We supply survey and inspection aircraft to operators, who fit their own sensors and fly from field sites.
We need a fixed-wing unmanned aircraft that takes off and lands vertically.

1. Volume: 120 aircraft a year.
2. Payload: 3 kg in total. Our standard gimbal camera is part of it: 0.77 kg, an 85 mm flange with four M3 screws on a 78 mm circle, 14.8 V and 12 W. It looks ahead and straight down. The aircraft must also fly in balance with this camera alone.
3. Cruise at 25 m/s for at least three hours.
4. Hover for at least five minutes in total per flight at full load, with thrust in reserve of at least half the take-off weight.
5. Structure good for 2.5 g in flight at full load.
6. Mass 19.5 kg with batteries and the standard camera, without any fuel. Our operators want to stay under 25 kg at take-off.
7. It must use a landing pad of 4 by 2.5 m, blades included.
8. For transport it comes apart with hand tools. No section may exceed 1.8 by 1.4 m.
9. It stands unaided on rough grass or gravel, on slopes of up to 15 degrees in any direction, with its propellers clear of the ground.
10. Any battery that drives propellers must be 44.4 V nominal, to suit our chargers.
11. One switch on the outside must stop all propulsion, and the propulsion battery must be isolated without opening the aircraft.
12. It works on days of up to 40 °C.

---

**What hover and cruise each ask for**

1. I size everything for 26.4 kg at take-off, or 259 N. Hover then takes 65 N from each of four rotors, at 1.8 N m and 4,700 rpm: 4 × 1.8 × 492 rad/s = 3.5 kW. Cruise takes about 24 N at 25 m/s, which is 0.6 kW.

2. I use separate drives for lift and cruise. Tilting rotors would save one drive, but they would cruise at a sixth of their hover power and would need batteries for the whole flight. Three hours at 0.6 kW is 1.8 kWh before any loss. Each lift pack holds 266 Wh in 1.53 kg, so that means over 10 kg of packs. Petrol should do it with 2.8 kg. So there are four electric lift rotors and one 35 cc two-stroke.

3. The engine pushes from the rear of the pod, because a propeller in the nose would turn in the camera's view. Two booms carry the rotors before and behind the wing, and the tail behind the propeller.

**Fitting five propellers round one wing**

4. The booms stand 550 mm from the centre line. The lift rotors' radius is 279 and the pusher's 222, which leaves at least 49 mm between them. The pusher clears the ground by 309 − 222 = 87 mm.

5. The lift rotors hang under the booms, so their wash leaves without striking a boom. Their blades fold back for transport.

6. The wing has about 0.9 m² on a 3.5 m span. At 25 m/s it needs a lift coefficient of 259 / (383 × 0.9) = 0.75.

**Keeping the balance from 0.8 to 3 kg of payload**

7. The tank's centre lies at x = −20 mm, measured forward from midway between the rotors. Burning all the fuel moves the balance by about 2 mm.

8. Payload hangs at x = 572, where it matters most. Five steel weights of 0.2 kg in the nose replace missing payload, and the lift packs have two positions, 58 mm apart. Ballast alone would have to be heavier. I estimate a balance between x = −28 with the camera alone and −1 at full load.

**Carrying the loads through tubes**

9. Carbon tubes carry the bending, and the skins give the shape. An outer wing lifts 170 N at 2.5 g, centred 510 mm outside its joint, which is 87 N m. The 29.9/26 mm joiner bears 77 MPa. The 18 mm outer spar bears about 180 MPa where the joiner ends, if the skins carry nothing. The 34 mm centre spar bears 114 MPa at the pod from this load, and the centre wing's lift adds to it. I count on 600 MPa for the tubes.

10. A rotor's peak thrust of 115 N, 488 mm from its saddle, gives 56 N m in the 30 mm boom tube. Across the 10.1 mm screw holes that is about 105 MPa. A sleeve takes each M6 screw's clamping force past the tube.

11. The ribs that pass most of the load between spar, joiner and booms are 4 mm 6061-T6. The others are plywood.

12. The rear legs are one 8 mm leaf of 7075-T6, with feet 834 mm apart. Standing, it bears about 110 MPa across its screw holes. The nose leg is a fairing on a 10 mm carbon rod.

**Drives against their loads**

| Axis | Needs | Has |
|---|---|---|
| Lift rotor | 1.8 N m hover, 3.3 peak | 3.5 N m peak, direct drive |
| Pusher | 24 N in cruise | 64 N at 25 m/s, 2.9 N m |
| Aileron | under 0.4 N m (383 Pa over its whole area) | 1.8 × 26/18 = 2.6 N m |
| Elevator, rudders | less, being smaller | 2.6 N m |
| Throttle | about 0.4 N m | 1.8 × 20/18 = 2 N m |

The camera brings its own pan and tilt motors. Folding blades have no motor: an O-ring holds them by friction, and the hub's post stops them. At peak speed a 40 g blade pulls with about 2.2 kN, or 41 MPa in its eye.

**Fuel, heat and current in one slim pod**

13. The tank has its own varnished, drained bay under a closed deck, and most of the electrics lie above. The grommets are wider than the hose and cable in them, so those gaps are sealed at assembly. A moulded tank varies in size and swells in petrol, so it has 2 mm of room at each side and 3.5 on top, and foam pads hold it.

14. A scoop 73 mm wide and 45 deep reaches below the belly. At 25 m/s it takes in up to 0.08 m³/s for the cylinder.

15. Two 22.2 V packs in series give 44.4 V. A 16 mm² pair leads to a distribution board, its positive cable through a contactor, and a trunk runs to a plug at each boom. Looms run inside wing and booms and meet in plugs at the joints. Fuel hoses stay below the deck.

16. One two-pole switch opens the ignition's supply and drops the contactor. A loop key on the pod's left side isolates the packs.

**Making 120 a year**

- Skins: 25 shells of vacuum-formed ASA per aircraft, 3,000 a year. Laminates would be lighter, but each needs laying up and curing. The shells part at their seam plane, so each leaves its tool.
- Frames, most ribs and trays: laser-cut plywood, so each is flat.
- Control surfaces and stringers: sawn spruce.
- Blocks, winglets and tail ends: PA12 printed from powder. Hollow ones stay open so that the powder comes out.
- Motor cups, saddles and hubs: milled aluminium. Couplings: turned.
- Tank: rotationally moulded HDPE. Pusher propeller: routed beech.
- Bought: tubes, motors, controllers, engine, servos, lift blades, packs, autopilot, radio and camera.

**Assembly and service**

1. Bond the leg blocks into the belly and screw the legs on. Add frames, trays, keels, cradles and side plates, then the deck with its electrics.
2. Push the centre spar through, bond the ribs, lay the looms and close the centre wing and back.
3. Fit firewall, engine, cowl and pusher. The firewall comes off with six screws.
4. Build the booms on their tubes and hang each on two M6 screws.
5. Plug each wing in and lock it with one M5 screw. Plug the tail in and tighten two nuts.
6. Slide in the tank from the front, then fit bay wall, packs and nose. The tank comes out the same way, so the nose and packs must come off first.
7. Fit hatch and lift propellers, then check the balance.

**Check against the brief**

1. 120 a year: the processes suit it, except that forming must give way to laying up and curing 3,000 skins a year; not costed, and the moulds and hours for it have to be worked out.
2. Payload 3 kg: the camera's holes match. Balance is an estimate, to be tested by weighing; the limits that wing, tail and rotors set for it must be calculated first.
3. Cruise at 25 m/s: thrust is 64 N against 24. Three hours allows 0.93 kg of fuel an hour; to be tested.
4. Hover: 80 % of 12 Ah at 100 A gives 5.8 minutes. Peak thrust is 460 / 259 = 1.78 times the weight, against 1.5: met on rated figures. The five minutes aren't shown: air at 40 °C takes 4 % more power, which leaves 5.5, and worn packs give less. The current must be measured and a least capacity set for the packs.
5. 2.5 g: met in the wing's tubes by calculation. The tail's tubes and the bonded joints are to be tested.
6. Mass: missed. 26.4 − 2.8 fuel − 3.0 payload + 0.77 camera + 1.0 ballast = 22.4 kg, against 19.5. With a full tank, take-off passes 25 kg even with the camera alone. Formed skins and ballast are part of the price. 2.9 kg must come out, and the skins weigh 4.0 kg: they must become thin laminates, at the cost of laying up and curing them. Their lay-up and its stiffness between the ribs have to be worked out, and a new sum of mass and balance must show whether that is enough.
7. Pad: the aircraft fits, at 3.50 by 2.05 m, but with only 0.2 m to spare all round. A plain satellite receiver can't land it that closely; it needs corrected positions or guidance by a sensor that sees the pad, and neither is in the model yet.
8. Transport: met. The pod with booms is 1.58 by 1.2 m with its blades lengthwise, a wing is 1.40 m long and the tail about 1.14 m wide.
9. Standing: the slope is met, and the pusher clears level ground by 87 mm; footing on rough grass and gravel is to be tested. At full load the balance lies 140 mm inside the nearest tipping line. Even if it were as high as the wing, 357 mm, the aircraft would tip only at 21 degrees.
10. 44.4 V: met, with 2 × 22.2 V in series; the 14.8 V pack turns a propeller only when it cranks the engine. How a 44.4 V charger charges and balances the two packs is still to be settled.
11. Stop and isolation: met.
12. 40 °C: to be tested. The cylinder's temperature must be measured on the first flights, and so must those of the packs, the controllers and the lift motors, which hover at their full rated torque.

Weak spots: the nose leg has no spring to soften hard ground, so I set the autopilot to touch down at no more than 0.5 m/s; I have yet to calculate the blow on its rod at that speed. The wing stalls near 18 m/s at full load, also to be tested. Each aircraft comes with a loading table, which operators must follow, because a wrong ballast moves the balance out of range. The autopilot therefore compares the drive of the front and rear rotors in a low hover after each take-off, and lands again if the balance is out; I set the limits for this in test hovers with known ballast.

The model that follows doesn't have the laminate skins yet. I will release no aircraft to operators until they are done, the 2.9 kg are out, every open point and test above is settled and the balance check works with its limits set.

design.py (build123d, millimetres) builds the pieces and their assembly, and ends with product, the parts list, where each made piece names the folder of its shop programs. Its other words: bodies: what moves as one, the first standing still; joins: how the copies of a body hold; joints: a tree, each at 0 in the pose drawn; stops: copies that meet at the end of a range; loops: pins that close a linkage; cables: drawn only; order: each copy with the way it comes from, and how far; show: about six seconds of the product at work; yearly: how many are made in a year; spec: the ratings, loads, sizes and flows of such a product; drives: what moves each axis; tools: tool points with their payload; balances: it walks, flies, swims or balances. Part 1 of 4:

FILE: design.py
"""Twin-boom lift-plus-cruise VTOL drone: four hanging lift rotors, a petrol pusher and a three-facet tail.

x points forward, y to the left wing, z up. Handed pieces are drawn for the left side and mirrored.
"""

import functools
import math
from collections import namedtuple

from build123d import *


# ---- Layout
WING_Z = 357  # the plane in which the wing's and the pod's shells meet
BOOM_Y, BOOM_Z = 550, 332
ROTOR_X = 510
ROOT_Y, TIP_Y = 590, 1680  # where the outer wing's skins begin and end
PANEL_Y = 375  # the seam between the back and the panel over each boom
NOSE_TIP, NOSE_SEAM, COWL_SEAM, COWL_END = 728, 410, -310, -552

SEAM, BOND, BUTT = 0.075, 0.12, 0.15  # bond lines: half a seam, under a rib, at an end face
# Two halves are bonded while they lie in their forming tools, over a wide bead of methacrylate inside the seam; the bead isn't drawn
OVERRUN = 0.1  # a shell's surface runs this far past its seam
BACK_WALL, BELLY_WALL, NOSE_WALL, COWL_WALL = 1.45, 1.65, 1.35, 1.35
SKIN_WALL, BOOM_WALL, STAB_WALL, FIN_WALL = 1.15, 1.35, 1.1, 1.05
SLACK = 0.03  # more bond where a drawn wall varies most

# Flying surfaces, two rows each: y, leading edge, crest, trailing edge, height above and below the seam
WING = [(ROOT_Y, 69, -21, -212, 32.5, 11), (TIP_Y, -41, -99, -231, 20, 7.5)]
UNDER_FULL = 0.8  # the fullness of the leading edge on the wing's underside
STAB_Z, FIN_ANGLE, TAIL_Z, CORNER = 595, 54, 7, 30
FIN_SPAN = (STAB_Z - BOOM_Z - TAIL_Z) / math.sin(math.radians(FIN_ANGLE))
CORNER_Y = BOOM_Y - FIN_SPAN * math.cos(math.radians(FIN_ANGLE))
STAB_END, FIN_END = CORNER_Y - CORNER, FIN_SPAN - 30
STAB = [(y, -1108, -1156, -1258, 11, 11) for y in (-STAB_END, STAB_END)]
FIN = [(CORNER, -1094, -1144, -1251, 10.5, 10.5), (FIN_END, -971, -1041, -1189, 12, 12)]

# The back, from the centre line out: front x and y, rear x and y, crest x, height, fullness of the nose, pod (1) or wing (0)
BACK = [(748, 0, -590, 0, 60, 56, 0.22, 1), (722, 27, -586, 26, 60, 55, 0.2, 1), (672, 52, -566, 50, 50, 51, 0.18, 1),
        (595, 72, -520, 69, 40, 47, 0.16, 1), (505, 83, -450, 80, 30, 44, 0.15, 1), (420, 88, -370, 85, 20, 42, 0.15, 1),
        (350, 91, -305, 87, 15, 41, 0.16, 1), (290, 102, -278, 92, 10, 40, 0.2, 0.6), (232, 128, -266, 122, 5, 39, 0.27, 0.1),
        (178, 170, -248, 170, 0, 37, 0.35, 0), (134, 226, -226, 226, -5, 36, 0.43, 0), (106, 295, -213, 295, -9, 35, 0.48, 0),
        (92, 380, -210, 380, -12, 34, 0.5, 0), (82, 465, -210, 465, -14, 33.5, 0.5, 0), (74, 540, -211, 540, -17, 33, 0.5, 0),
        (69, 590, -212, 590, -21, 32.5, 0.5, 0), (64, 640, -213, 640, -25, 32, 0.5, 0)]
BACK_ROWS = [(r[0], -r[1], r[2], -r[3], *r[4:]) for r in BACK[:0:-1]] + BACK
SPINE = len(BACK) - 1
# The belly: x, half width, depth, fullness
BELLY_HALF, BELLY_DEPTH = 92, 150
BELLY = [(741, 6, 7, 0.56), (722, 27, 24, 0.58), (672, 52, 48, 0.62), (595, 73, 68, 0.72), (540, 79, 75, 0.78), (505, 83, 100, 0.78),
         (465, 85.5, 142, 0.8), (420, 88, BELLY_DEPTH, 0.8), (350, 91, BELLY_DEPTH, 0.8),
         *[(x, BELLY_HALF, BELLY_DEPTH, 0.8) for x in (290, 180, 50, -80, -200, -278)], (-305, 87, BELLY_DEPTH, 0.81), (-370, 85, BELLY_DEPTH, 0.83),
         (-450, 80, BELLY_DEPTH, 0.84), (-520, 69, 142, 0.82), (-566, 50, 112, 0.8), (-586, 26, 70, 0.8)]
# The boom: x, half width, height above and below the seam
BOOM = [(584, 5, 4, 4), (573, 21, 12, 14), (548, 38, 20, 22), (515, 46, 24, 26), (482, 41, 24, 26), (452, 27, 22, 25), (420, 22, 20, 24.5),
        (380, 22, 20, 24.5), (300, 23, 21, 25), (200, 26, 24, 28), (135, 29, 25, 30), (105, 30, 23, 31), (75, 30, 13.5, 31), (20, 30, 13, 31),
        (-60, 30, 14, 31), (-140, 30, 18, 31), (-205, 29, 22, 29), (-245, 28, 29, 27), (-300, 26, 31, 25), (-380, 23, 28, 24.5),
        (-430, 23, 27, 24.5), (-460, 32, 27, 25), (-485, 43, 27, 25), (-518, 46, 27, 25), (-548, 35, 26, 22), (-575, 21, 25, 13),
        (-610, 19, 25, 10.5), (-670, 19, 25, 10.5), (-740, 19, 25, 10.5)]
BOOM_NOSE, BOOM_END = 577, -728
# The winglet: height, y, leading edge, trailing edge, half thickness
WINGLET = [(0.5, 1688, -74, -228, 7), (20, 1698, -100, -234, 7), (45, 1712, -133, -245, 5), (75, 1730, -172, -261, 4), (100, 1745, -202, -275, 3), (105, 1748, -212, -277, 2)]
TIP_CAP = [(0, 0, 1), (8, 3, 0.92), (14, 10, 0.68), (17, 22, 0.35)]  # beyond the skins, leading edge set back, thickness

THIN, PLY, THICK = 3, 4, 6
BAY_X, TANK_X, CRADLE_X = 204, -204, (60, -80)  # the faces of the frames before and behind the tank; the cradles between them
SIDE_Y, SIDE_LOW, CLEAT, RAIL_Z = 76, -30, 12, -8
DECK_Z, TRAY_Z, REAR_TRAY_Z, NOSE_DECK_Z = -9, -119, -97, -19  # their top faces
KEEL_Y, KEEL_LAP, HATCH_RIB_Y, HATCH_RIB_H, LEDGE_L = 32, -133, 22, 10, 34
LOOM_WINDOW, SIDE_WINDOW = (-60, 60, 9, 35), (-128, -45, 4, 28)  # the looms' ways through the frames and into the wing
BAY_WALL, BAY_TONGUE, BAY_SCREWS = (127, 6), (36, 50), [(s * 45, -1) for s in (1, -1)]  # the wall's width and top
REAR_WINDOW, FIREWALL, FIREWALL_R, FIREWALL_T = (-52, 52, REAR_TRAY_Z - 0.2, 18), (-67, 67, -111, 28), 14, 3
FIREWALL_X, FIREWALL_SCREWS = COWL_SEAM - FIREWALL_T, [(s * 60.5, z) for z in (10, -42, -88) for s in (1, -1)]
NOSE_DOWELS = [(s * 74, -30) for s in (1, -1)]
HATCH_X, HATCH_L, HATCH_W, HATCH_R, HATCH_GAP = 30, 332, 110, 16, 0.6
HATCH_SCREWS = (180, -124)
LATCH_X, CATCH_X, LATCH_SCREWS, HOOK_X = 393, 426, (-4, 4), -8
FLANGE_L = 16
COWL_SCREW_X = COWL_SEAM - FLANGE_L / 2
HOOP_X, HOOP_L, HOOP_HALF, HOOP_TOP, HOOP_LOW, HOOP_R = -491, 14, 61, 12, -28, 20
SWITCH_X, SWITCH_D = 190, 12
INLET_X, INLET = -390, (110, 76, 15)  # the cooling air's way in
SCOOP_DEPTH, SCOOP_ANGLE, SCOOP_RIM, SCOOP_FLANGE = 45, 30, 8, (60, 12)  # the lip under the belly, the ramp's slope, the cheeks above the belly, each flange's length and width
OUTLET, OUTLET_R = [(-415, 50), (-512, 50), (COWL_END, 36), (COWL_END - 25, 36)], 15  # its way out, round the cylinder and the downpipe
AERIAL, VENT_GROMMET, DRAIN_X, DRAIN_D = (-232, 0), (8, 5), (130, -10, -140, -249), 4
# Legs. The nose leg: x, height above the floor, half length, half width
NOSE_LEG = [(250, 212, 21, 16), (248, 195, 15, 11), (237, 150, 11.5, 8.5), (228, 100, 10, 8), (222, 50, 8.5, 7.5), (218, 14, 7.6, 7.5)]
TOE_X, TOE_D, TOE_L, ROD_D, ROD_L, ROD_RAKE = 217, 15, 10, 10, 200, 7.5  # a rubber cap on the leg's carbon core
LEG_X, LEG_FLANGE, LEG_FLANGE_T, LEG_SCREW, LEG_BLOCK_Z = 251, (54, 46, 6), 6, (21, 17), -136
BOW_X, BOW_T, BOW_W, BOW_R, BOW_FLAT, BOW_ANGLE, BOW_FOOT, BOW_TOE = -280, 8, 32, 90, 36, 32, 40, 6
BOW_ANKLE_W = 16  # each leg tapers from its hip to this width
BOW_SCREW, BOW_BLOCK_Z, PAD_HALF, PAD_T, FOOT_D, FOOT_T = (8, 20), -134, 34, 4, 16, 3
BOW_WEB, BOW_WEB_HOLE, COAX_Z = 4, 16, -114  # the block's webs, their holes, and the height of the aerial's lead
BOW_FREE = 2.5  # the bow is a leaf spring, drawn as it stands loaded; unloaded, its hips are bent so many degrees further
BOW_TOP = WING_Z - BELLY_DEPTH - PAD_T
BOW_SLOPE = (BOW_TOP - BOW_T - FOOT_T - 2 * (BOW_R + BOW_T / 2) * (1 - math.cos(math.radians(BOW_ANGLE)))) / math.sin(math.radians(BOW_ANGLE))
BOW_HEEL = BOW_FLAT + 2 * (BOW_R + BOW_T / 2) * math.sin(math.radians(BOW_ANGLE)) + BOW_SLOPE * math.cos(math.radians(BOW_ANGLE))

# ---- Wing structure
SPAR_X, SPAR_Z, SPAR_D, JOINER_D, JOINER_BORE, JOINER_IN, PLAY = -20, 10.5, 34, 30, 26, 240, 0.1
OUTER_SPAR_X, OUTER_SPAR_Z, OUTER_SPAR_D = -90, 6.5, 18
PIN_X, PIN_Z, PIN_D, LOCK_Y, LOCK_D, LOCK_L = -152, 5.5, 6, 440, 5, 20
LOAD_RIB = 4  # the ribs that carry the booms and pass the wing's load to its joiner are aluminium
CENTRE_RIBS = [(240, THIN), (518, LOAD_RIB), (ROOT_Y - LOAD_RIB, LOAD_RIB), (PANEL_Y - THICK / 2, THICK)]  # inboard face, thickness
ROOT_RIB_Y, ROOT_RIB_X = BELLY_HALF + 0.1, (-215, 235)
WING_RIBS = {"A": (ROOT_Y, LOAD_RIB), "B": (695, THIN), "C": (800, LOAD_RIB), "G": (868, THIN), "H": (980, THIN), "I": (1090, THIN), "D": (1201, THIN), "E": (1430, THIN), "F": (1655, THIN)}
STRINGER, STRINGER_L, STRINGER_Y, STRINGER_X = 6, 600, 595, (-40, -107)  # they stiffen the skins where the wing bends most
SADDLE_X, BAR, BAR_Z, BAR_BOND = (22, -120), 16, -2, 0.15
PLUG_X, PLUG_D, PLUG_L, LOOM_X, LOOM_Z, ROOT_PLUG, LEAD_Z = -72, 20, 44, -60, 13.5, (-56, 19), 11
SPIGOT = 12  # how far a printed end reaches into the skins
PRINT_WALL, CELL_TAIL = 1.2, 30  # the tail's printed ends are hollow from behind their spars to this far before the trailing edge
CORNER_SOLID, CORNER_WEB, FIN_ROOT_SOLID, FIN_ROOT_WEBS, FIN_ROOT_DRAIN = 30, -1188, 40, (-1040, -1110), -1060  # the length of the solid nose that holds the spars; x of the webs and the drain

# ---- Booms
TUBE_Z, TUBE_D, TUBE_BORE, STUB_D, TAIL_D = -7, 30, 27, 28, 25
CUP_D, CUP_BORE, CUP_NECK, NECK_W, NECK_R, CABLE_BORE = 62, 56, 35, 28, 7, 18
CUP_SPIGOTS, CUP_PIN_X, CUP_PIN_D, CUP_PIN_L = (25, 55), 47, 3, 6  # the front cup's spigot and the rear cup's, which carry the tail; a pin clocks each in its tube
CUP_WELL, WELL_W, WELL_R = 42, 30, 6.5
CUP_BASE, CUP_FLOOR, CUP_SEAT, CUP_TOP, CUP_TAIL_TOP = -20.5, -17, -11, 8, 20
ESC_D, ESC_SCREW, ESC_POST, PHASE_AT, PHASE_D = 44, 19, 15, (0, 10), 9
RING_D, SADDLE_W, SADDLE_LOW, CRUSH_D, CRUSH_BORE = 37, 16, -19.5, 10, 7
SADDLE_HIGH = WING_Z + BAR_Z - BOOM_Z - TUBE_Z
FORMERS = (400, 220, -300, -670)
VENT_D, MOTOR_HOLE = 46, 76
STUB_END, SLEEVE_D, COUPLING_THREAD, COUPLING_PITCH, THREAD_L = -778, 34, 34, 1.5, 9.5
COLLAR_D, COLLAR_L, NUT_D, NUT_LIP, NUT_GRIP, TAIL_IN = 30, 6, 38, 3, 8, 80
GROOVE_Z, GROOVE_W, GROOVE_D, SKIRT_L, SKIRT_BORE = -11.5, 2, 32, 6, 34.5  # an O-ring 32 x 1.5, squeezed by a sixth under the nut's skirt, locks the nut
FAIRING_NOSE, FAIRING_END, FAIRING_D, TAIL_TUBE_END = -928, -1184, 33, -1036
TAIL_SPAR_D, STAB_SPAR_X, FIN_SPAR = 10, -1127, (-1116, -1002)
STAB_RIB_Y, TAIL_LEAD_X, FIN_LEAD_X = 180, -1178, -1098

# ---- Lift drives
MOTOR_D, MOTOR_H, MOTOR_PCD, HUB_PCD, PILOT_D = 68, 34, 30, 24, 6
LIFT_R, PIVOT, ROOT_R, ROOT_T, WASHER_T = 279, 20, 9, 4.5, 1
HUB_T, POST_W, CLAMP_T, BUSH_D, BUSH_BORE, WAVE_T = 4, 12, 2, 6, 4.1, 0.5
RING_GAP = 2  # an O-ring 6 x 2.5, squeezed by a fifth, presses each blade between its washers
POST_H = ROOT_T + 2 * WASHER_T + RING_GAP
# The blade: distance from its pivot, leading edge, trailing edge, pitch angle, thickness, edge thickness
BLADE = [(22, 9, -9, 0, ROOT_T, ROOT_T), (26, 9.3, -9.6, 1, 4.5, 4.2), (36, 13, -16, 10, 4.5, 2.6), (50, 18, -27, 18, 4.5, 1.2), (68, 21, -33, 20, 4.5, 0.8),
         (100, 21, -33, 18, 4.2, 0.6), (140, 19, -29, 15.5, 3.7, 0.6), (185, 16, -24, 13, 3.1, 0.6), (225, 12, -19, 11.5, 2.4, 0.6), (250, 8, -14, 10.5, 1.8, 0.6), (LIFT_R - PIVOT, 2, -10, 10, 1.2, 0.6)]
FOLD = math.degrees(math.atan2(HUB_PCD / 2, -PIVOT) - math.asin((ROOT_R + POST_W / 2) / math.hypot(PIVOT, HUB_PCD / 2)))
# Each rotor: x, y, the hub's angle, how far its blades are folded, clockwise (1) from above or not (-1)
ROTORS = {"front left": (ROTOR_X, BOOM_Y, 157, 21, 1), "front right": (ROTOR_X, -BOOM_Y, 68, 49, -1),
          "rear left": (-ROTOR_X, BOOM_Y, 100, 8, -1), "rear right": (-ROTOR_X, -BOOM_Y, 100, -1, 1)}

# ---- Pusher drive
CRANK_Z, PUSHER_X, PUSHER_ANGLE, PUSHER_T, PUSHER_HUB, PUSHER_PCD, PUSHER_PILOT = -48, -579, 14, 24, 46, 29, 10
# The pusher's blade: radius, half chord, pitch angle, thickness, edge thickness
PUSHER = [(PUSHER_HUB / 2, 19, 0, PUSHER_T, PUSHER_T), (31, 16.5, 1, 23.5, 23), (45, 15, 16, 16, 10), (60, 15.5, 29, 10.5, 3.6), (80, 17.5, 29, 8.5, 2.4),
          (105, 20, 25, 7, 2), (140, 19.5, 20, 5.6, 2), (175, 16, 16.5, 4.4, 2), (205, 11, 14, 3.4, 2), (222, 5, 13, 2.6, 2)]
PUSHER_WASHER_T = 4
LUG, LUG_X, LUG_T, MOUNT_D, MOUNT_H, SPACER_D = 37, -420, 8, 20, 15, 12
SPACER_L = FIREWALL_X - MOUNT_H - LUG_X
CYLINDER_X, THROTTLE_X, THROTTLE_Y, THROTTLE_ARM = -472, -398, 14, 20
DOWNPIPE, SILENCER_X, SILENCER_Y, SILENCER_Z, STUB_X = (-514, 10), (-528, -440), 16, -126, -452  # the silencer hangs in the open air under the cowl
TANK_L, TANK_W, TANK_H, TANK_R, TANK_WALL = 368, 120, 100, 14, 3  # 3.8 litres
TANK_SIDE_ROOM, TANK_TOP_ROOM = 2, 3.5  # the moulded tank scatters in size, and swells in petrol
NECK_D, NECK_H, NECK_BORE, NIPPLE_R, NIPPLE_X, NIPPLE_L = 34, 14, 24, 7, 10, 14
TANK_FRONT, NECK_Z = TANK_X + TANK_L, TRAY_Z + TANK_H / 2
HOSE_X = TANK_FRONT + NECK_H + NIPPLE_X
TANK_PAD, TANK_PAD_AT = (20, 24, 46), (34, -44)
CRADLE_PAD, CRADLE_PAD_X, CRADLE_PAD_Y = (20, 60, 10), (74, -94), 68  # two under the deck press the tank on its keels, four on the cradles centre it
PACK_STRAPS, STRAP_W, STRAP_T = (295, 365), 20, 1.2

# ---- Trim
TRIM_X, TRIM_Z, TRIM_WEIGHT, TRIM_R, TRIM_T, TRIM_COUNT = 518, -56, (110, 48), 12, 5, 5  # the frame's rear face; the weights of 0.2 kg that go with the camera alone
TRIM_BOLTS, TRIM_BOLT_D, TRIM_BOLT_L = [(s * 35, 0) for s in (1, -1)], 5, 40
PACK_SPACER, PACK_STOP_TOP = (58, 100, 50), -86  # the spacer lies behind the lift packs with a light payload, and before them with a heavy one

# ---- Controls
SERVO_ARM, HORN, ARM_T, HORN_T, BALL_Y, LINK_L, LINK_GRIP = 18, 26, 2.5, 3.5, 6, 17, 8
SERVO_HALF, SERVO_EARS, SERVO_MID = 6.5, (-32, 14), (-9, -15)
FRAME_L, FRAME_W, COVER_T, COVER_INSET = 62, 54, 1, 4
NOSE_GAP, SPAR_GAP, END_GAP, HINGE_D, HINGE_LEG = 3.5, 7, 2, 4, 16
PEGS, PEG_D, HORN_Y = [(-11, 4), (-24, 2.5)], 6, ARM_T - HORN_T / 2  # each peg's x and top

# ---- Electrics
PACK, PACK_PLUG_X, QS10, XT60 = (184, 60, 72), 25, (17, 36, 14), (16, 8, 7)  # a keyed plug's width, length and depth in its socket
PACK_X = BAY_X + PLY + THIN + PACK_SPACER[0] + PACK[0] / 2
PACK_STOP_X = PACK_X + PACK[0] / 2 + 0.5
PLUG_GRIP, PLUG_PINS = 20, 18
BOARD_T, BOARD_R, STANDOFF_H = 1.6, 4, 6
POWER_X, POWER_BOARD, SUPPLY_X, SUPPLY_BOARD = -93, (96, 96), 55, (100, 110)
POWER_HOLES, SUPPLY_HOLES = ([(x, s * y) for x in xs for s in (1, -1)] for xs, y in (((43, -15), 43), ((36, -36), 50)))  # all lie under the hatch
POWER_PADS = {"pack plus": (36, 14), "pack minus": (36, -14), "left plus": (-4, 36), "left minus": (-24, 36), "right plus": (-4, -36), "right minus": (-24, -36), "sense": (40, 30)}
WIRE_HOLES = {name: 6 if name.startswith("pack") else 4.5 for name in POWER_PADS if name != "sense"}
SUPPLY_PLUGS = {"pack": (44, 38), "contactor": (44, 24), "camera": (44, 5), "autopilot": (44, -17), "switch": (44, -38), "generator": (-36, -4), "starter": (-36, -28),
                "left boom": (-45, 38), "left wing": (-45, 20.5), "engine": (-45, 0), "right wing": (-45, -20.5), "right boom": (-45, -38)}
RADIO_AT, IGNITION_AT, STARTER_AT, GPS_X, AIRSPEED_X, AVIONICS_X, AVIONICS_PACK = (145, -61), (-256, 24), (-256, -26), 503, 640, 448, (44, 134, 32)
NOSE_PLUG, NOSE_PLUG_Z, AVIONICS_PLUG, PITOT_Z, PITOT_D = (34, 12), 29, (45, 15), -4, 5
AUTOPILOT_AT, CONTACTOR_AT, CONTACTOR = (154, -21), (154, 30), (70, 44, 30)
ISOLATOR_X, ISOLATOR, KEY_PINS, KEY_PIN_D = 270, (48, 22, 24), [(s * 11, 0) for s in (1, -1)], 13
CAMERA_X, CAMERA_Z, CAMERA_TILT, CAMERA_R, CAMERA_BASE, DAMPER, DAMPER_H, CAMERA_BOLT = 572, -129, 24, 36, 64, 38, 10, 39
CAMERA_FLANGE, FLANGE_T, PAYLOAD_T, PAN_Z = 85, 2, 4, -82
CAMERA_TOP = NOSE_DECK_Z - THIN - DAMPER_H - PAYLOAD_T

ADD, CUT, KEEP = Mode.ADD, Mode.SUBTRACT, Mode.INTERSECT
UP = (Align.CENTER, Align.CENTER, Align.MIN)


# ======== Surfaces: each is a function of a station u and of v, which runs from 0 to 1 over the section

def blend(rows, u):
    """The row at u on a cubic B-spline that the rows steer."""
    k = max(0, min(int(u), len(rows) - 2))
    s, b, c = u - k, rows[k], rows[k + 1]
    a = rows[k - 1] if k else [2 * p - q for p, q in zip(b, c)]
    d = rows[k + 2] if k + 2 < len(rows) else [2 * q - p for p, q in zip(b, c)]
    weights = ((1 - s) ** 3, 3 * s ** 3 - 6 * s * s + 4, -3 * s ** 3 + 3 * s * s + 3 * s + 1, s ** 3)
    return [sum(w * v for w, v in zip(weights, column)) / 6 for column in zip(a, b, c, d)]


def between(rows, y):
    """The row at y on the straight line through two rows."""
    a, b = rows
    return [p + (q - p) * (y - a[0]) / (b[0] - a[0]) for p, q in zip(a, b)]


def cubic(points, t):
    weights = ((1 - t) ** 3, 3 * t * (1 - t) ** 2, 3 * t * t * (1 - t), t ** 3)
    return [sum(w * v for w, v in zip(weights, column)) for column in zip(*points)]


def solve(function, low, high):
    """Where the function passes zero."""
    f_low, f_high = function(low), function(high)
    if f_low * f_high > 0:
        return low if abs(f_low) < abs(f_high) else high
    while abs(f_high) > 1e-5:
        guess = high - f_high * (high - low) / (f_high - f_low)
        value = function(guess)
        low, f_low = (high, f_high) if value * f_high < 0 else (low, f_low / 2)
        high, f_high = guess, value
    return high


def aerofoil(nose, crest, tail, height, v, full=0.5, pod=0, edge=-OVERRUN):
    """x and height on one side of a wing section; pod rounds its tail off."""
    if v < 0.45:
        return cubic([(nose, min(edge, 0)), (nose, full * height), (crest + 0.55 * (nose - crest), height), (crest, height)], v / 0.45)
    run = crest - tail
    return cubic([(crest, height), (crest - (0.36 + 0.2 * pod) * run, height), (tail + 0.33 * (1 - pod) * run, (0.55 + 0.05 * pod) * height), (tail, edge)], (v - 0.45) / 0.55)


def arch(half, height, full, v):
    """y and height on half a round section, with draft at the seam."""
    y, z = cubic([(half, -OVERRUN), (0.98 * half, full * height), (full * half, height), (0, height)], 2 * min(v, 1 - v))
    return (y if v < 0.5 else -y), z


def back(u, v, depth=None):
    x0, y0, x1, y1, crest, height, full, pod = blend(BACK_ROWS, u)
    x, z = aerofoil(x0, crest, x1, depth, v, UNDER_FULL) if depth else aerofoil(x0, crest, x1, height, v, full, pod)
    return Vector(x, y0 + (y1 - y0) * (x0 - x) / (x0 - x1), -z if depth else z)


def underside(u, v):
    return back(u, v, WING[0][5])


def belly(u, v):
    x, half, depth, full = blend(BELLY, u)
    y, z = arch(half, depth, full, v)
    return Vector(x, y, -z)


def boom(side):
    def surface(u, v):
        x, half, above, below = blend(BOOM, u)
        y, z = arch(half, above if side > 0 else below, 0.57, v)
        return Vector(x, y, side * z)
    return surface


def panel(rows, side):
    def surface(y, v):
        _, nose, crest, tail, above, below = between(rows, y)
        x, z = aerofoil(nose, crest, tail, above if side > 0 else below, v, UNDER_FULL if side < 0 and below < above else 0.5)
        return Vector(x, y, side * z)
    return surface


def normal(surface, u, v):
    """The way out of the surface."""
    def across(w):
        return (surface(u + 1e-3, w) - surface(u - 1e-3, w)).cross(surface(u, min(w + 1e-4, 1)) - surface(u, max(w - 1e-4, 0)))
    return across(v).normalized() * math.copysign(1, across(0.5).Z * surface(u, 0.5).Z)


def inside(surface, u, v, inset):
    return surface(u, v) - normal(surface, u, v) * inset if inset else surface(u, v)


def station(rows, x):
    return solve(lambda u: blend(rows, u)[0] - x, 0, len(rows) - 1)


def span_station(y):
    return solve(lambda u: blend(BACK_ROWS, u)[1] - y, SPINE, 2 * SPINE)


def chord_point(surface, u, x):
    return solve(lambda v: surface(u, v).X - x, 0, 1)


def back_spot(x, y):
    """u and v of the back's point over x, y."""
    u = solve(lambda u: back(u, chord_point(back, u, x)).Y - y, SPINE - 9, SPINE + 9)
    return u, chord_point(back, u, x)


def height(surface, u, x, inset=0):
    """The height at x of a wing surface, or of what lies inset under it."""
    return inside(surface, u, solve(lambda v: inside(surface, u, v, inset).X - x, 0, 1), inset).Z


def spline(points):
    return Edge.make_spline(points, parameters=list(range(len(points))))


def closed(*edges):
    """A wire of the edges, with straight lines across the gaps between them."""
    gaps = [(a @ 1, b @ 0) for a, b in zip(edges, (*edges[1:], edges[0]))]
    return Wire([*edges, *(Edge.make_line(p, q) for p, q in gaps if (p - q).length > 1e-5)])


def lofted(surface, u0, u1, steps, wall=0, inset=0):
    """A shell of that wall under the surface; without a wall, the whole body between the surface and its seam."""
    wires = []
    for i in range(steps + 1):
        u = u0 + (u1 - u0) * i / steps
        square = (surface(u, 1) - surface(u, 0)).cross(Vector(0, 0, 1)).normalized()
        curves = [[inside(surface, u, k / 20, depth) for k in range(21)] for depth in ((0, wall) if wall else (inset,))]
        if i in (0, steps):
            curves = [[p - square * (p - surface(u, 0)).dot(square) for p in curve] for curve in curves]
        wires.append(closed(*(spline(curve[::way]) for curve, way in zip(curves, (1, -1)))))
    return Solid.make_loft(wires, ruled=steps == 1)


def foil(nose, tail, above, below, crest=None):
    """A closed wing section in the XZ plane, with a blunt trailing edge."""
    crest = crest or nose + 0.32 * (tail - nose)
    sides = [[(x, 0, side * z) for x, z in (aerofoil(nose, crest, tail, h, k / 20, UNDER_FULL if h < above else 0.5, edge=0.45) for k in range(21))] for side, h in ((1, above), (-1, below))]
    return closed(spline(sides[0]), spline(sides[1][::-1]))


def rib_outline(upper, lower, u, walls, end, relief=0):
    """What fits between two skins at a station, back to x = end, its nose set back by the relief; drawn in the XY plane."""
    sides = []
    for surface, wall in zip((upper, lower), walls):
        last = solve(lambda v: inside(surface, u, v, wall + BOND).X - end, 0.45, 1)
        sides.append([(p.X - relief * (1 - k / 24) ** 2, p.Z) for k in range(25) for p in [inside(surface, u, last * k / 24, wall + BOND)]])
    sides[0][0] = sides[1][0] = (min(sides[0][0][0], sides[1][0][0]), 0)
    return Face(closed(spline(sides[0]), spline(sides[1][::-1])))


def hoop(surface, u, inset):
    return [(p.Y, p.Z) for p in (inside(surface, u, k / 20, inset) for k in range(21))]


def frame_outline(x, upper_wall, lower_wall):
    """What fits in the pod at x; drawn in the XY plane."""
    lower = hoop(belly, station(BELLY, x), lower_wall + BOND)
    if COWL_SEAM < x < 380:
        spots = [back_spot(x, lower[0][0] * k / 14 * (1.7 - k / 20)) for k in range(15)]
    else:
        edge = solve(lambda u: back(u, x < 0).X - x, SPINE, SPINE + 8) - SPINE
        spots = [(u, chord_point(back, u, x)) for u in (SPINE + edge * k / 24 * (2 - k / 24) for k in range(23))]
    half = [(min(p.Y, lower[0][0]), p.Z) for p in (inside(back, u, v, upper_wall + BOND) for u, v in spots)]
    upper = [(-y, z) for y, z in half[:0:-1]] + half
    return Face(closed(Edge.make_spline(upper), spline(lower)))


def on_skin(surface, u, v):
    """A place on a shell: z points out of it, x forward."""
    out = normal(surface, u, v)
    return Location(Plane(surface(u, v), x_dir=Vector(1, 0, 0) - out * out.X, z_dir=out))


def mirrored(place, flip="y"):
    """The place on the other side of the aircraft, for a piece that is symmetric across its own y (or x, or z)."""
    plane = Plane(place)
    image = lambda p: Vector(p.X, -p.Y, p.Z)
    return Location(Plane(image(plane.origin), x_dir=image(plane.x_dir) * (-1 if flip == "x" else 1), z_dir=image(plane.z_dir) * (-1 if flip == "z" else 1)))


def both(places, flip="y"):
    """The places on the left, then those on the right."""
    places = places if isinstance(places, list) else [places]
    return places + [mirrored(place, flip) for place in places]


def along(start, way):
    return Location(Plane(start, z_dir=way))


# ======== Features

def block(x0, x1, y0, y1, z0, z1, mode=ADD, at=Location()):
    with Locations(at * Pos(x0, y0, z0)):
        Box(x1 - x0, y1 - y0, z1 - z0, align=Align.MIN, mode=mode)


def barrel(d, z0, z1, mode=ADD, at=(Location(),)):
    """A round boss or hole from z0 to z1 at each place."""
    with Locations(*[(place if isinstance(place, Location) else Pos(*place)) * Pos(0, 0, z0) for place in at]):
        Cylinder(d / 2, z1 - z0, align=UP, mode=mode)


def holes(d, points):
    with Locations(*points):
        Circle(d / 2, mode=CUT)


def window(x0, x1, y0, y1, radius, mode=CUT):
    with Locations(((x0 + x1) / 2, (y0 + y1) / 2)):
        RectangleRounded(x1 - x0, y1 - y0, radius, mode=mode) if radius else Rectangle(x1 - x0, y1 - y0, mode=mode)


def plate(sketch, thickness):
    """A flat piece, half of it on each side of z = 0."""
    with BuildPart() as part:
        extrude(sketch.sketch, amount=thickness / 2, both=True)
    return part.part


def turned(profile):
    """A round piece about z from its corners (radius, z)."""
    with BuildPart() as part:
        with BuildSketch(Plane.XZ):
            Polygon(*profile, align=None)
        revolve(axis=Axis.Z)
    return part.part


def other_hand(piece):
    with BuildPart() as part:
        add(piece)
        mirror(about=Plane.XZ, mode=Mode.REPLACE)
    return part.part


def ring_of(count, radius, start=0):
    return [(radius * math.cos(a), radius * math.sin(a)) for a in (math.radians(start + 360 * k / count) for k in range(count))]


def corners(x, y, at=(0, 0)):
    return [(at[0] + a * x, at[1] + b * y) for a in (1, -1) for b in (1, -1)]


TO_X, TO_Y, OVER = Rot(0, 90, 0), Rot(-90, 0, 0), Rot(180, 0, 0)  # turn z to +x, to +y and to -z
POD, TAIL_TOP = Pos(0, 0, WING_Z), Pos(0, 0, STAB_Z)
LEFT_FIN = Pos(0, CORNER_Y, STAB_Z) * Rot(-FIN_ANGLE, 0, 0)

# ======== Control surfaces: the hinge line is the y of "hinge"; the servo's arm and the horn stand out on the -z side

Control = namedtuple("Control", "rows wall hinge span chord thick droop knuckles horn servo")


def control(rows, wall, y0, y1, chord, thick, knuckles, horn, servo_x):
    """A surface from y0 to y1 along a panel's trailing edge, with its servo servo_x before the hinge."""
    a, b = (Vector(between(rows, y)[3], y) for y in (y0, y1))
    sweep = math.degrees(math.atan2(a.X - b.X, b.Y - a.Y))
    middle = (a + b) / 2
    rise = round(sum(height(panel(rows, side), middle.Y, middle.X + chord) for side in (1, -1)) / 2, 1)
    hinge = Pos(a.X, a.Y, rise) * Rot(0, 0, sweep) * Pos(chord, 0, 0)
    under = [height(panel(rows, -1), p.Y, p.X) for p in ((hinge * Pos(servo_x + SERVO_MID[0] + dx, horn + SERVO_MID[1])).position for dx in (20, -20))]
    servo = hinge * Pos(servo_x, horn, sum(under) / 2 - rise + SERVO_HALF + 0.3) * Rot(0, -round(math.degrees(math.atan2(under[0] - under[1], 40))), 0)
    return Control(rows, wall, hinge, round((b - a).length), chord, thick, round(math.degrees(math.atan2(rise, chord))), knuckles, horn, servo)


AILERON = control(WING, SKIN_WALL, 875, 1637, 52, 15, (60, 400, 702), 368, 132)
ELEVATOR = control(STAB, STAB_WALL, -310, 310, 42, 12, (50, 260, 360, 570), 310 - SERVO_MID[1], 58)
RUDDER = control(FIN, FIN_WALL, 62, 272, 42, 12, (25, 160), 196, 70)
SERVO_BAY = Pos(*SERVO_MID)

# ======== Formed shells

Shell = namedtuple("Shell", "surface stations wall x y side")
WIDE = (-2000, 2000)
SHELLS = {
    "back": Shell(back, (3.75, 2 * SPINE - 3.75, 49), BACK_WALL, (COWL_SEAM + BUTT, NOSE_SEAM - BUTT), (BUTT - PANEL_Y, PANEL_Y - BUTT), 1),
    "panel": Shell(back, (2 * SPINE - 4.3, 2 * SPINE - 0.8, 7), BACK_WALL, WIDE, (PANEL_Y + BUTT, ROOT_Y - BUTT), 1),
    "hatch": Shell(back, (SPINE - 3.5, SPINE + 3.5, 14), BACK_WALL, (HATCH_X - HATCH_L / 2, HATCH_X + HATCH_L / 2), (-HATCH_W / 2, HATCH_W / 2), 1),
    "nose top": Shell(back, (SPINE - 6.5, SPINE + 6.5, 52), NOSE_WALL, (NOSE_SEAM + BUTT, NOSE_TIP - BOND), WIDE, 1),
    "cowl top": Shell(back, (SPINE - 7, SPINE + 7, 28), COWL_WALL, (COWL_END, COWL_SEAM - BUTT), WIDE, 1),
    "belly": Shell(belly, (6.5, 16, 19), BELLY_WALL, (COWL_SEAM + BUTT, NOSE_SEAM - BUTT), WIDE, -1),
    "nose bottom": Shell(belly, (0, 8, 32), NOSE_WALL, (NOSE_SEAM + BUTT, NOSE_TIP - BOND), WIDE, -1),
    "cowl bottom": Shell(belly, (13, 19.5, 26), COWL_WALL, (COWL_END, COWL_SEAM - BUTT), WIDE, -1),
    "underskin": Shell(underside, (SPINE + 5, 2 * SPINE - 0.5, 21), SKIN_WALL, WIDE, (BELLY_HALF + BUTT, ROOT_Y - BUTT), -1),
    **{f"boom {name}": Shell(boom(side), (0, len(BOOM) - 1, 84), BOOM_WALL, (BOOM_END, BOOM_NOSE), WIDE, side) for name, side in (("top", 1), ("bottom", -1))},
    **{f"{kind} {name}": Shell(panel(rows, side), (rows[0][0] - 12, rows[1][0] + 12, 1), wall, WIDE, (rows[0][0] + BUTT, rows[1][0] - BUTT), side)
       for kind, rows, wall in (("wing", WING, SKIN_WALL), ("stab", STAB, STAB_WALL), ("fin", FIN, FIN_WALL)) for name, side in (("top", 1), ("bottom", -1))},
}


@functools.cache
def formed(name):
    """A shell as it comes off its tool, trimmed at the seam and at its ends. At a trailing edge the trim leaves a scarf, which is bonded all over to the other skin."""
    shell = SHELLS[name]
    with BuildPart() as part:
        add(lofted(shell.surface, *shell.stations, wall=shell.wall))
        block(*shell.x, *shell.y, *sorted((shell.side * SEAM, shell.side * 200)), mode=KEEP)
    return part.part


def belly_spot(x, v):
    return on_skin(belly, station(BELLY, x), v)


def back_place(x, y):
    return on_skin(back, *back_spot(x, y))


def belly_under(x, y):
    u = station(BELLY, x)
    return Pos(belly(u, solve(lambda v: belly(u, v).Y - y, 0, 1))) * OVER


def shoulder(x, z):
    """The place on the back's left shoulder at that height."""
    u = solve(lambda u: back(u, chord_point(back, u, x)).Z - z, SPINE, SPINE + 6)
    return on_skin(back, u, chord_point(back, u, x))


UPPER_LATCH, LOWER_LATCH = (shoulder(LATCH_X, 12), shoulder(CATCH_X, 11.5)), (belly_spot(LATCH_X, 0.17), belly_spot(CATCH_X, 0.171))
LATCHES, CATCHES = both([UPPER_LATCH[0], LOWER_LATCH[0]]), both([UPPER_LATCH[1], LOWER_LATCH[1]])
HATCH_PLACES = [back_place(x, 0) for x in HATCH_SCREWS]
COWL_TOP_PLACES = [back_place(COWL_SCREW_X, 0), *both(back_place(COWL_SCREW_X, 68))]
COWL_BOTTOM_PLACES = [belly_spot(COWL_SCREW_X, v) for v in (0.5, 0.05, 0.95)]
HOOP_PLACES = both(belly_spot(HOOP_X, 0.025))
SWITCH_PLACE = belly_spot(SWITCH_X, 0.85)
KEY_PLACE, FILLER_PLACE = belly_spot(ISOLATOR_X, 0.04), belly_spot(HOSE_X, 0.11)  # on the left side
FILL, FEED, VENT = ring_of(3, NIPPLE_R, 90)  # the tank cap's nipples, seen from ahead
TANK_VENT, LEG_SCREWS, BOW_SCREWS = (HOSE_X, VENT[0]), corners(*LEG_SCREW, (LEG_X, 0)), corners(*BOW_SCREW, (BOW_X, 0))
# Holes that are drilled in a jig after forming: diameter, places (z points out of the shell), how deep
DRILLED = {
    "back": [(2.4, [place * Pos(x, 0) for place in LATCHES[0::2] for x in LATCH_SCREWS], 5)],
    "hatch": [(4.5, HATCH_PLACES, 5)],
    "nose top": [(2.4, [place * Pos(x, 0) for place in CATCHES[0::2] for x in LATCH_SCREWS], 5)],
    "cowl top": [(3.4, COWL_TOP_PLACES, 5)],
    "belly": [(2.4, [place * Pos(x, 0) for place in LATCHES[1::2] for x in LATCH_SCREWS], 5), (SWITCH_D + 0.2, [SWITCH_PLACE, FILLER_PLACE], 5), (KEY_PIN_D + 1, [KEY_PLACE * Pos(*p) for p in KEY_PINS], 5),
              (4.5, [belly_under(*p) for p in LEG_SCREWS], 5), (5.5, [belly_under(*p) for p in BOW_SCREWS], 5), (DRAIN_D, [belly_under(x, 0) for x in DRAIN_X], 5),
              (6.5, [belly_under(*AERIAL)], 5), (VENT_GROMMET[0] + 0.1, [belly_under(*TANK_VENT)], 5), (SPAR_D + 0.5, both(Pos(SPAR_X, BELLY_HALF, SPAR_Z) * TO_Y), 5)],
    "nose bottom": [(2.4, [place * Pos(x, 0) for place in CATCHES[1::2] for x in LATCH_SCREWS], 5)],
    "cowl bottom": [(3.4, COWL_BOTTOM_PLACES + HOOP_PLACES, 5)],
    "underskin": [(d, [Pos(x, y, -WING[0][5]) * OVER], 9) for d, x, y in [(24, x, BOOM_Y) for x in SADDLE_X] + [(12, SPAR_X, LOCK_Y)]],
    "boom top": [(24, [Pos(x, 0, 18) for x in SADDLE_X], 12)],
    "boom bottom": [(14, [Pos(x, 0, -31) * OVER for x in SADDLE_X], 8)],
}


def cutout(name):
    """What the router takes out of a shell, seen along z."""
    kind, _, side = name.partition(" ")
    surface = {"wing": [AILERON], "stab": [ELEVATOR], "fin": [RUDDER]}.get(kind, [])
    with BuildSketch() as sketch:
        if name == "back":
            with Locations((HATCH_X, 0)):
                RectangleRounded(HATCH_L + 2 * HATCH_GAP, HATCH_W + 2 * HATCH_GAP, HATCH_R + HATCH_GAP)
        if name == "nose bottom":
            with Locations((CAMERA_X, 0)):
                Circle(CAMERA_FLANGE / 2 + 2)
        if name == "cowl bottom":
            with Locations((INLET_X, 0)):
                RectangleRounded(*INLET)
            outlet = Polygon(*OUTLET, *[(x, -y) for x, y in OUTLET[::-1]], align=None, mode=Mode.PRIVATE)
            add(outlet.face().fillet_2d(OUTLET_R, outlet.vertices()))
        if name in ("underskin", "boom top"):
            with Locations((PLUG_X, BOOM_Y if name == "underskin" else 0)):
                SlotOverall(PLUG_L + 2, PLUG_D + 2)
        if kind == "boom":
            with Locations((ROTOR_X, 0), (-ROTOR_X, 0)):
                Circle((VENT_D if side == "top" else MOTOR_HOLE) / 2)
        for c in surface:
            turn = Rot(0, 0, c.hinge.orientation.Z)
            with Locations(Pos(c.hinge.position.X, c.hinge.position.Y) * turn):
                window(-c.chord - 8, NOSE_GAP, -END_GAP, c.span + END_GAP, 2.8, ADD)
            if side == "bottom":
                bay = (c.servo * SERVO_BAY * Pos(0, 0, -SERVO_HALF)).position
                with Locations(Pos(bay.X, bay.Y) * turn):
                    RectangleRounded(FRAME_L + 1.2, FRAME_W + 1, 3.5)
    return sketch.sketch


ROUTED = ("back", "nose bottom", "cowl bottom", "underskin", "boom top", "boom bottom", "wing top", "wing bottom", "stab top", "stab bottom", "fin top", "fin bottom")


@functools.cache
def shell_piece(name):
    with BuildPart() as part:
        add(formed(name))
        if name in ROUTED:
            extrude(cutout(name), amount=200, both=True, mode=CUT)
        if name == "hatch":
            with BuildSketch():
                with Locations((HATCH_X, 0)):
                    RectangleRounded(HATCH_L + 0.02, HATCH_W + 0.02, HATCH_R)
            extrude(amount=200, mode=KEEP)
        for d, places, depth in DRILLED.get(name, []):
            barrel(d, -depth, depth, CUT, places)
    return part.part


def make_back_shell(): return shell_piece("back")
def make_belly_shell(): return shell_piece("belly")
def make_hatch(): return shell_piece("hatch")
def make_nose_top(): return shell_piece("nose top")
def make_nose_bottom(): return shell_piece("nose bottom")
def make_cowl_top(): return shell_piece("cowl top")
def make_cowl_bottom(): return shell_piece("cowl bottom")
def make_boom_top(): return shell_piece("boom top")
def make_boom_bottom(): return shell_piece("boom bottom")
def make_stabiliser_top(): return shell_piece("stab top")
def make_stabiliser_bottom(): return shell_piece("stab bottom")
def make_left_centre_panel(): return shell_piece("panel")
def make_left_underskin(): return shell_piece("underskin")
def make_left_wing_top(): return shell_piece("wing top")
def make_left_wing_bottom(): return shell_piece("wing bottom")
def make_left_fin_outside(): return shell_piece("fin top")
def make_left_fin_inside(): return shell_piece("fin bottom")
def make_right_centre_panel(): return other_hand(make_left_centre_panel())
def make_right_underskin(): return other_hand(make_left_underskin())
def make_right_wing_top(): return other_hand(make_left_wing_top())
def make_right_wing_bottom(): return other_hand(make_left_wing_bottom())
def make_right_fin_outside(): return other_hand(make_left_fin_outside())
def make_right_fin_inside(): return other_hand(make_left_fin_inside())


# ======== Pod structure

MOUNTS = corners(LUG, LUG, (0, CRANK_Z))
SPARK_WAY, GENERATOR_WAY, THROTTLE_WAY = (10, -84), (-38, CRANK_Z), (-43, 7)  # through the firewall
SUMP_WAY, FUEL_WAY, SWITCH_WAY, COAX_WAY = (-18, -132), (-18, -126), (SWITCH_X, -58), (AERIAL[0], -54)
GROMMETS = {"Small grommet": (10, 7), "Large grommet": (16, 12), "Loom grommet": (24, 20)}  # hole, bore
SMALL_HOLE, LARGE_HOLE, LOOM_HOLE = (d + 0.1 for d, _ in GROMMETS.values())
SLEEVE_NUT_D = 6
THROTTLE_SERVO = Pos(FIREWALL_X - FRAME_L / 2 - SERVO_MID[0], THROTTLE_Y, 2)
BRACKET_LUGS = [Pos(FRAME_L / 2, s * (FRAME_W / 2 - COVER_INSET)) * TO_X for s in (1, -1)]
BRACKET_SCREWS = [(p.Y, p.Z) for p in ((THROTTLE_SERVO * SERVO_BAY * lug).position for lug in BRACKET_LUGS)]


def nose_plug_slot():
    with Locations((0, NOSE_PLUG_Z)):
        SlotOverall(NOSE_PLUG[0] + 0.1, NOSE_PLUG[1] + 0.1, mode=CUT)


def make_front_frame():
    with BuildSketch() as sketch:
        add(frame_outline(NOSE_SEAM, BACK_WALL, BELLY_WALL))
        window(-BAY_WALL[0] / 2 - 0.5, BAY_WALL[0] / 2 + 0.5, TRAY_Z - 1, 16, 3)
        holes(5.05, NOSE_DOWELS)
        nose_plug_slot()
    return plate(sketch, THICK)

def make_nose_frame():
    """The lift packs reach through its lower window into the chin."""
    with BuildSketch() as sketch:
        add(frame_outline(NOSE_SEAM + THICK, NOSE_WALL, NOSE_WALL))
        window(-PACK[1] - 2, PACK[1] + 2, TRAY_Z - 2, NOSE_DECK_Z - 11, 7)
        window(-AVIONICS_PACK[1] / 2 - 1.5, AVIONICS_PACK[1] / 2 + 1.5, NOSE_DECK_Z - 0.5, 16, 0.5)
        holes(5.2, NOSE_DOWELS)
        nose_plug_slot()
    return plate(sketch, THICK)


def chin_frame(x, top):
    """A frame with its front face at x. The chin slopes: thickened adhesive fills the wedge under the frame's edge."""
    with BuildSketch() as sketch:
        add(frame_outline(x + NOSE_WALL / 2, NOSE_WALL, NOSE_WALL))
        window(-BELLY_HALF, BELLY_HALF, -BELLY_DEPTH, top, 0, KEEP)
    return sketch.sketch


def make_pack_stop():
    """It keeps the lift packs from sliding forward; the trim weights pass over it."""
    with BuildSketch() as sketch:
        add(chin_frame(PACK_STOP_X + PLY, PACK_STOP_TOP))
    return plate(sketch, PLY)


def make_trim_frame():
    """Bonded between the chin and the nose deck, it carries the trim weights on two bolts, whose square necks are bonded in it."""
    with BuildSketch() as sketch:
        add(chin_frame(TRIM_X + THICK, NOSE_DECK_Z - THIN))
        with Locations(*[(y, TRIM_Z + z) for y, z in TRIM_BOLTS]):
            Rectangle(TRIM_BOLT_D + 0.2, TRIM_BOLT_D + 0.2, mode=CUT)
    return plate(sketch, THICK)


def make_trim_weight():
    """Austenitic, because the compass lies above it. With the nose off, it comes out through the nose frame's lower window."""
    with BuildSketch() as sketch:
        RectangleRounded(*TRIM_WEIGHT, TRIM_R)
        holes(TRIM_BOLT_D + 0.8, TRIM_BOLTS)
    return plate(sketch, TRIM_T)


def bulkhead(x):
    with BuildSketch() as sketch:
        add(frame_outline(x, BACK_WALL, BELLY_WALL))
        fillet(sketch.vertices().group_by(Axis.Y)[-1], 16)
        window(*LOOM_WINDOW, 8)
    return sketch.sketch


def tank_window():
    window(-TANK_W / 2 - TANK_SIDE_ROOM, TANK_W / 2 + TANK_SIDE_ROOM, TRAY_Z - 0.2, TRAY_Z + TANK_H + TANK_TOP_ROOM, TANK_R)


def make_bay_frame():
    """With the nose off and the packs and the bay wall out, the tank slides forward through it."""
    with BuildSketch() as sketch:
        add(bulkhead(BAY_X + PLY))
        tank_window()
        holes(SLEEVE_NUT_D + 0.1, BAY_SCREWS)
    return plate(sketch, PLY)


def make_bay_wall():
    """It parts the fuel from the lift packs and presses its pads on the tank; its tongues stand in the battery tray."""
    with BuildSketch() as sketch:
        window(-BAY_WALL[0] / 2, BAY_WALL[0] / 2, TRAY_Z, BAY_WALL[1], 3, ADD)
        for s in (1, -1):
            window(*sorted(s * y for y in BAY_TONGUE), TRAY_Z - THIN, TRAY_Z, 0, ADD)
        holes(4.5, BAY_SCREWS)
    return plate(sketch, THIN)


def make_tank_frame():
    """It parts the fuel from the ignition."""
    with BuildSketch() as sketch:
        add(bulkhead(TANK_X - PLY))
        holes(SMALL_HOLE, [SUMP_WAY])
    return plate(sketch, PLY)


def make_tank_cradle():
    """It bounds the tank all round, and hangs the belly and the keels on the side plates."""
    with BuildSketch() as sketch:
        add(Face(closed(spline(hoop(belly, station(BELLY, CRADLE_X[0]), BELLY_WALL + BOND)))))
        for y, z in ((0, DECK_Z - THIN), (SIDE_Y - CLEAT - 0.1, DECK_Z - THIN - CLEAT), (SIDE_Y - 0.1, SIDE_LOW)):
            window(y, BELLY_HALF, z, 10, 0)
            window(-BELLY_HALF, -y, z, 10, 0)
        tank_window()
        for y in (KEEL_Y, -KEEL_Y):
            window(y - PLY / 2 - 0.05, y + PLY / 2 + 0.05, -BELLY_DEPTH, KEEL_LAP, 0)
        holes(8, [SUMP_WAY])
    return plate(sketch, PLY)


def make_rear_frame():
    """The ignition and the starter's controller go in through its window."""
    with BuildSketch() as sketch:
        add(frame_outline(COWL_SEAM, BACK_WALL, BELLY_WALL))
        window(*REAR_WINDOW, 4)
        holes(SLEEVE_NUT_D + 0.1, FIREWALL_SCREWS)
        holes(SMALL_HOLE, [FUEL_WAY])
    return plate(sketch, THICK)


def make_firewall():
    """It comes off with the engine, its mounts and the throttle's servo on it."""
    with BuildSketch() as sketch:
        window(*FIREWALL, FIREWALL_R, ADD)
        holes(5.5, MOUNTS)
        holes(4.5, FIREWALL_SCREWS)
        holes(3.2, BRACKET_SCREWS)
        holes(SMALL_HOLE, [THROTTLE_WAY])
        holes(LARGE_HOLE, [SPARK_WAY, GENERATOR_WAY])
    return plate(sketch, FIREWALL_T)


def lining(surface, wall, x, y):
    """The height of the room's end at the back or at the underside."""
    u, _ = back_spot(x, y)
    v = chord_point(surface, u, x)
    return surface(u, v).Z - (wall + BOND) / normal(surface, u, v).Z


def ceiling(x, y):
    return lining(back, BACK_WALL, x, y)


def make_side_plate():
    top = [(x, ceiling(x, SIDE_Y + PLY)) for x in (TANK_X + (BAY_X - TANK_X) * k / 16 for k in range(17))]
    with BuildSketch() as sketch:
        add(Face(closed(spline(top), Edge.make_line((BAY_X, SIDE_LOW), (TANK_X, SIDE_LOW)))))
        holes(SPAR_D + 0.1, [(SPAR_X, SPAR_Z)])
        window(*SIDE_WINDOW, 8)
        window(20, 180, 2, 26, 11)
    return plate(sketch, PLY)


def belly_wall(z):
    """y of the room's end at the belly's side, beside the tank."""
    u = station(BELLY, CRADLE_X[0])
    return inside(belly, u, solve(lambda v: inside(belly, u, v, BELLY_WALL + BOND).Z - z, 0, 0.5), BELLY_WALL + BOND).Y


RAIL = [(SIDE_Y + PLY, RAIL_Z), (SIDE_Y + PLY, RAIL_Z - CLEAT), *((round(belly_wall(z), 2), z) for z in (RAIL_Z - CLEAT, RAIL_Z))]


def make_rim_rail():
    """It bonds the belly's rim to a side plate from frame to frame."""
    with BuildPart() as part:
        with BuildSketch(Plane.YZ):
            Polygon(*RAIL, align=None)
        extrude(amount=(BAY_X - TANK_X) / 2, both=True)
    return part.part


def make_hatch_rib():
    start, end = HATCH_SCREWS[1] + 16, HATCH_SCREWS[0] - 16
    top = [(x, ceiling(x, HATCH_RIB_Y + PLY / 2)) for x in (start + (end - start) * k / 8 for k in range(9))]
    with BuildSketch() as sketch:
        add(Face(closed(spline(top), spline([(x, z - HATCH_RIB_H) for x, z in top[::-1]]))))
    return plate(sketch, PLY)


def make_keel():
    """The tank slides on it; what leaks runs through its notches to the drains."""
    u = station(BELLY, CRADLE_X[0])
    foot = inside(belly, u, solve(lambda v: inside(belly, u, v, BELLY_WALL + BOND).Y - KEEL_Y - PLY / 2, 0, 0.5), BELLY_WALL + BOND).Z
    with BuildSketch() as sketch:
        window(TANK_X, BAY_X, round(foot, 2), TRAY_Z, 0, ADD)
        for x in CRADLE_X:
            window(x - PLY / 2 - 0.05, x + PLY / 2 + 0.05, KEEL_LAP, TRAY_Z, 0)
        holes(12, [(x, foot) for x in DRAIN_X[:3]])
    return plate(sketch, PLY)


def make_longeron():
    with BuildPart() as part:
        block(TANK_X, BAY_X, -CLEAT / 2, CLEAT / 2, -CLEAT, 0)
    return part.part


BOARD_SCREWS = [(at + x, y) for at, points in ((POWER_X, POWER_HOLES), (SUPPLY_X, SUPPLY_HOLES)) for x, y in points]


def make_deck():
    """It shuts the tank's bay off from the electrics."""
    with BuildSketch() as sketch:
        window(TANK_X + 0.1, BAY_X - 0.1, 0.1 - SIDE_Y, SIDE_Y - 0.1, 0, ADD)
        holes(3.2, BOARD_SCREWS)
        holes(SMALL_HOLE, [SWITCH_WAY])
    return plate(sketch, THIN)


def make_battery_tray():
    with BuildSketch() as sketch:
        window(BAY_X + PLY, NOSE_SEAM - THICK, -PACK[1] - 2.5, PACK[1] + 2.5, 0, ADD)
        for x in PACK_STRAPS:
            for y in (-PACK[1] - 3, PACK[1]):
                window(x - STRAP_W / 2 - 0.5, x + STRAP_W / 2 + 0.5, y, y + 3, 0)
        for s in (1, -1):
            window(312, 348, s * 31 - 18, s * 31 + 18, 8)
            window(BAY_X, BAY_X + PLY + THIN + 0.2, *sorted((s * (BAY_TONGUE[0] - 0.2), s * (BAY_TONGUE[1] + 0.2))), 0)
    return plate(sketch, THIN)


def make_rear_tray():
    with BuildSketch() as sketch:
        window(COWL_SEAM + THICK, TANK_X - PLY, -66, 66, 0, ADD)
        holes(30, [AERIAL])
        holes(10, [COAX_WAY])
    return plate(sketch, THIN)


DAMPERS = corners(DAMPER, DAMPER, (CAMERA_X, 0))


def make_nose_deck():
    def half_width(x):
        u = station(BELLY, x)
        v = solve(lambda v: belly(u, v).Z - NOSE_DECK_Z + THIN, 0, 0.5)
        return belly(u, v).Y - (NOSE_WALL + BOND) / normal(belly, u, v).Y
    edge = [(x, half_width(x)) for x in range(NOSE_SEAM + THICK, 667, 25)]
    with BuildSketch() as sketch:
        add(Face(closed(spline(edge), spline([(x, -y) for x, y in edge[::-1]]))))
        holes(3.2, DAMPERS)
        holes(56, [(CAMERA_X, 0)])
        for way in (1, -1):
            x = AVIONICS_X + way * (AVIONICS_PACK[0] / 2 + 1.5)
            window(x - 1.5, x + 1.5, -STRAP_W / 2 - 1, STRAP_W / 2 + 1, 0.5)
    return plate(sketch, THIN)


def make_payload_plate():
    with BuildSketch() as sketch:
        RectangleRounded(2 * DAMPER + 14, 2 * DAMPER + 14, 7)
        holes(3.4, corners(DAMPER, DAMPER))
        holes(3, ring_of(4, CAMERA_BOLT, 45))  # tapped M3
        holes(56, [(0, 0)])
    return plate(sketch, PAYLOAD_T)


def belly_body(x0, x1, inset=0):
    """The belly between two stations as a solid, or the room inside it."""
    return lofted(belly, station(BELLY, x1 + 8), station(BELLY, x0 - 8), 6, inset=inset)


def make_nose_leg_block():
    """The leg's screws draw its inserts down on a step."""
    end, half = LEG_X + LEG_FLANGE[0] / 2 + 4, LEG_FLANGE[1] / 2 + 4
    with BuildPart() as part:
        block(BAY_X + PLY, end, -half, half, -BELLY_DEPTH - 1, TRAY_Z - THIN)
        add(belly_body(BAY_X + PLY, end, BELLY_WALL + 0.05), mode=KEEP)
        block(BAY_X + PLY + 4, end - 4, 4 - half, half - 4, LEG_BLOCK_Z, TRAY_Z, CUT)
        barrel(4.5, -BELLY_DEPTH, LEG_BLOCK_Z, CUT, LEG_SCREWS)
        barrel(5, LEG_BLOCK_Z - 8, LEG_BLOCK_Z, CUT, LEG_SCREWS)
    return part.part


def make_bow_block():
    """Its two webs, bonded to belly, tray and both frames, take the feet's drag to the keels. The aerial's lead passes through the right one, and what leaks runs under their front corners to the drain."""
    with BuildPart() as part:
        block(COWL_SEAM + THICK, BOW_X + BOW_W / 2 + 4, -PAD_HALF, PAD_HALF, -BELLY_DEPTH - 1, BOW_BLOCK_Z)
        for y in (-PAD_HALF, PAD_HALF - BOW_WEB):
            block(COWL_SEAM + THICK, TANK_X - PLY, y, y + BOW_WEB, -BELLY_DEPTH - 1, REAR_TRAY_Z - THIN)
        add(belly_body(COWL_SEAM + THICK, TANK_X - PLY, BELLY_WALL + 0.05), mode=KEEP)
        barrel(BOW_WEB_HOLE, -PAD_HALF, PAD_HALF, CUT, [Pos(TANK_X - PLY, 0, -BELLY_DEPTH) * TO_Y, Pos(AERIAL[0], 0, COAX_Z) * TO_Y])
        barrel(5.5, -BELLY_DEPTH, BOW_BLOCK_Z, CUT, BOW_SCREWS)
        barrel(6, BOW_BLOCK_Z - 10, BOW_BLOCK_Z, CUT, BOW_SCREWS)
    return part.part


def make_bow_pad():
    with BuildPart() as part:
        block(BOW_X - BOW_W / 2, BOW_X + BOW_W / 2, -PAD_HALF, PAD_HALF, -BELLY_DEPTH - PAD_T, -BELLY_DEPTH + 6)
        add(belly_body(BOW_X - BOW_W / 2, BOW_X + BOW_W / 2, -0.03), mode=CUT)
        barrel(5.5, -BELLY_DEPTH - PAD_T, TRAY_Z, CUT, BOW_SCREWS)
    return part.part


def bow_outline(hip, ankle, toe):
    """The bow from above, or its blank: the legs taper between the stations hip and ankle."""
    side = [(BOW_W / 2, hip), (BOW_ANKLE_W / 2, ankle), (BOW_ANKLE_W / 2, toe)]
    side = [(x, -y) for x, y in side[::-1]] + side
    with BuildSketch() as sketch:
        Polygon(*side, *[(-x, y) for x, y in side[::-1]], align=None)
        fillet(sketch.vertices().filter_by(lambda v: abs(v.Y) > ankle + 1), BOW_TOE)
    return sketch.sketch
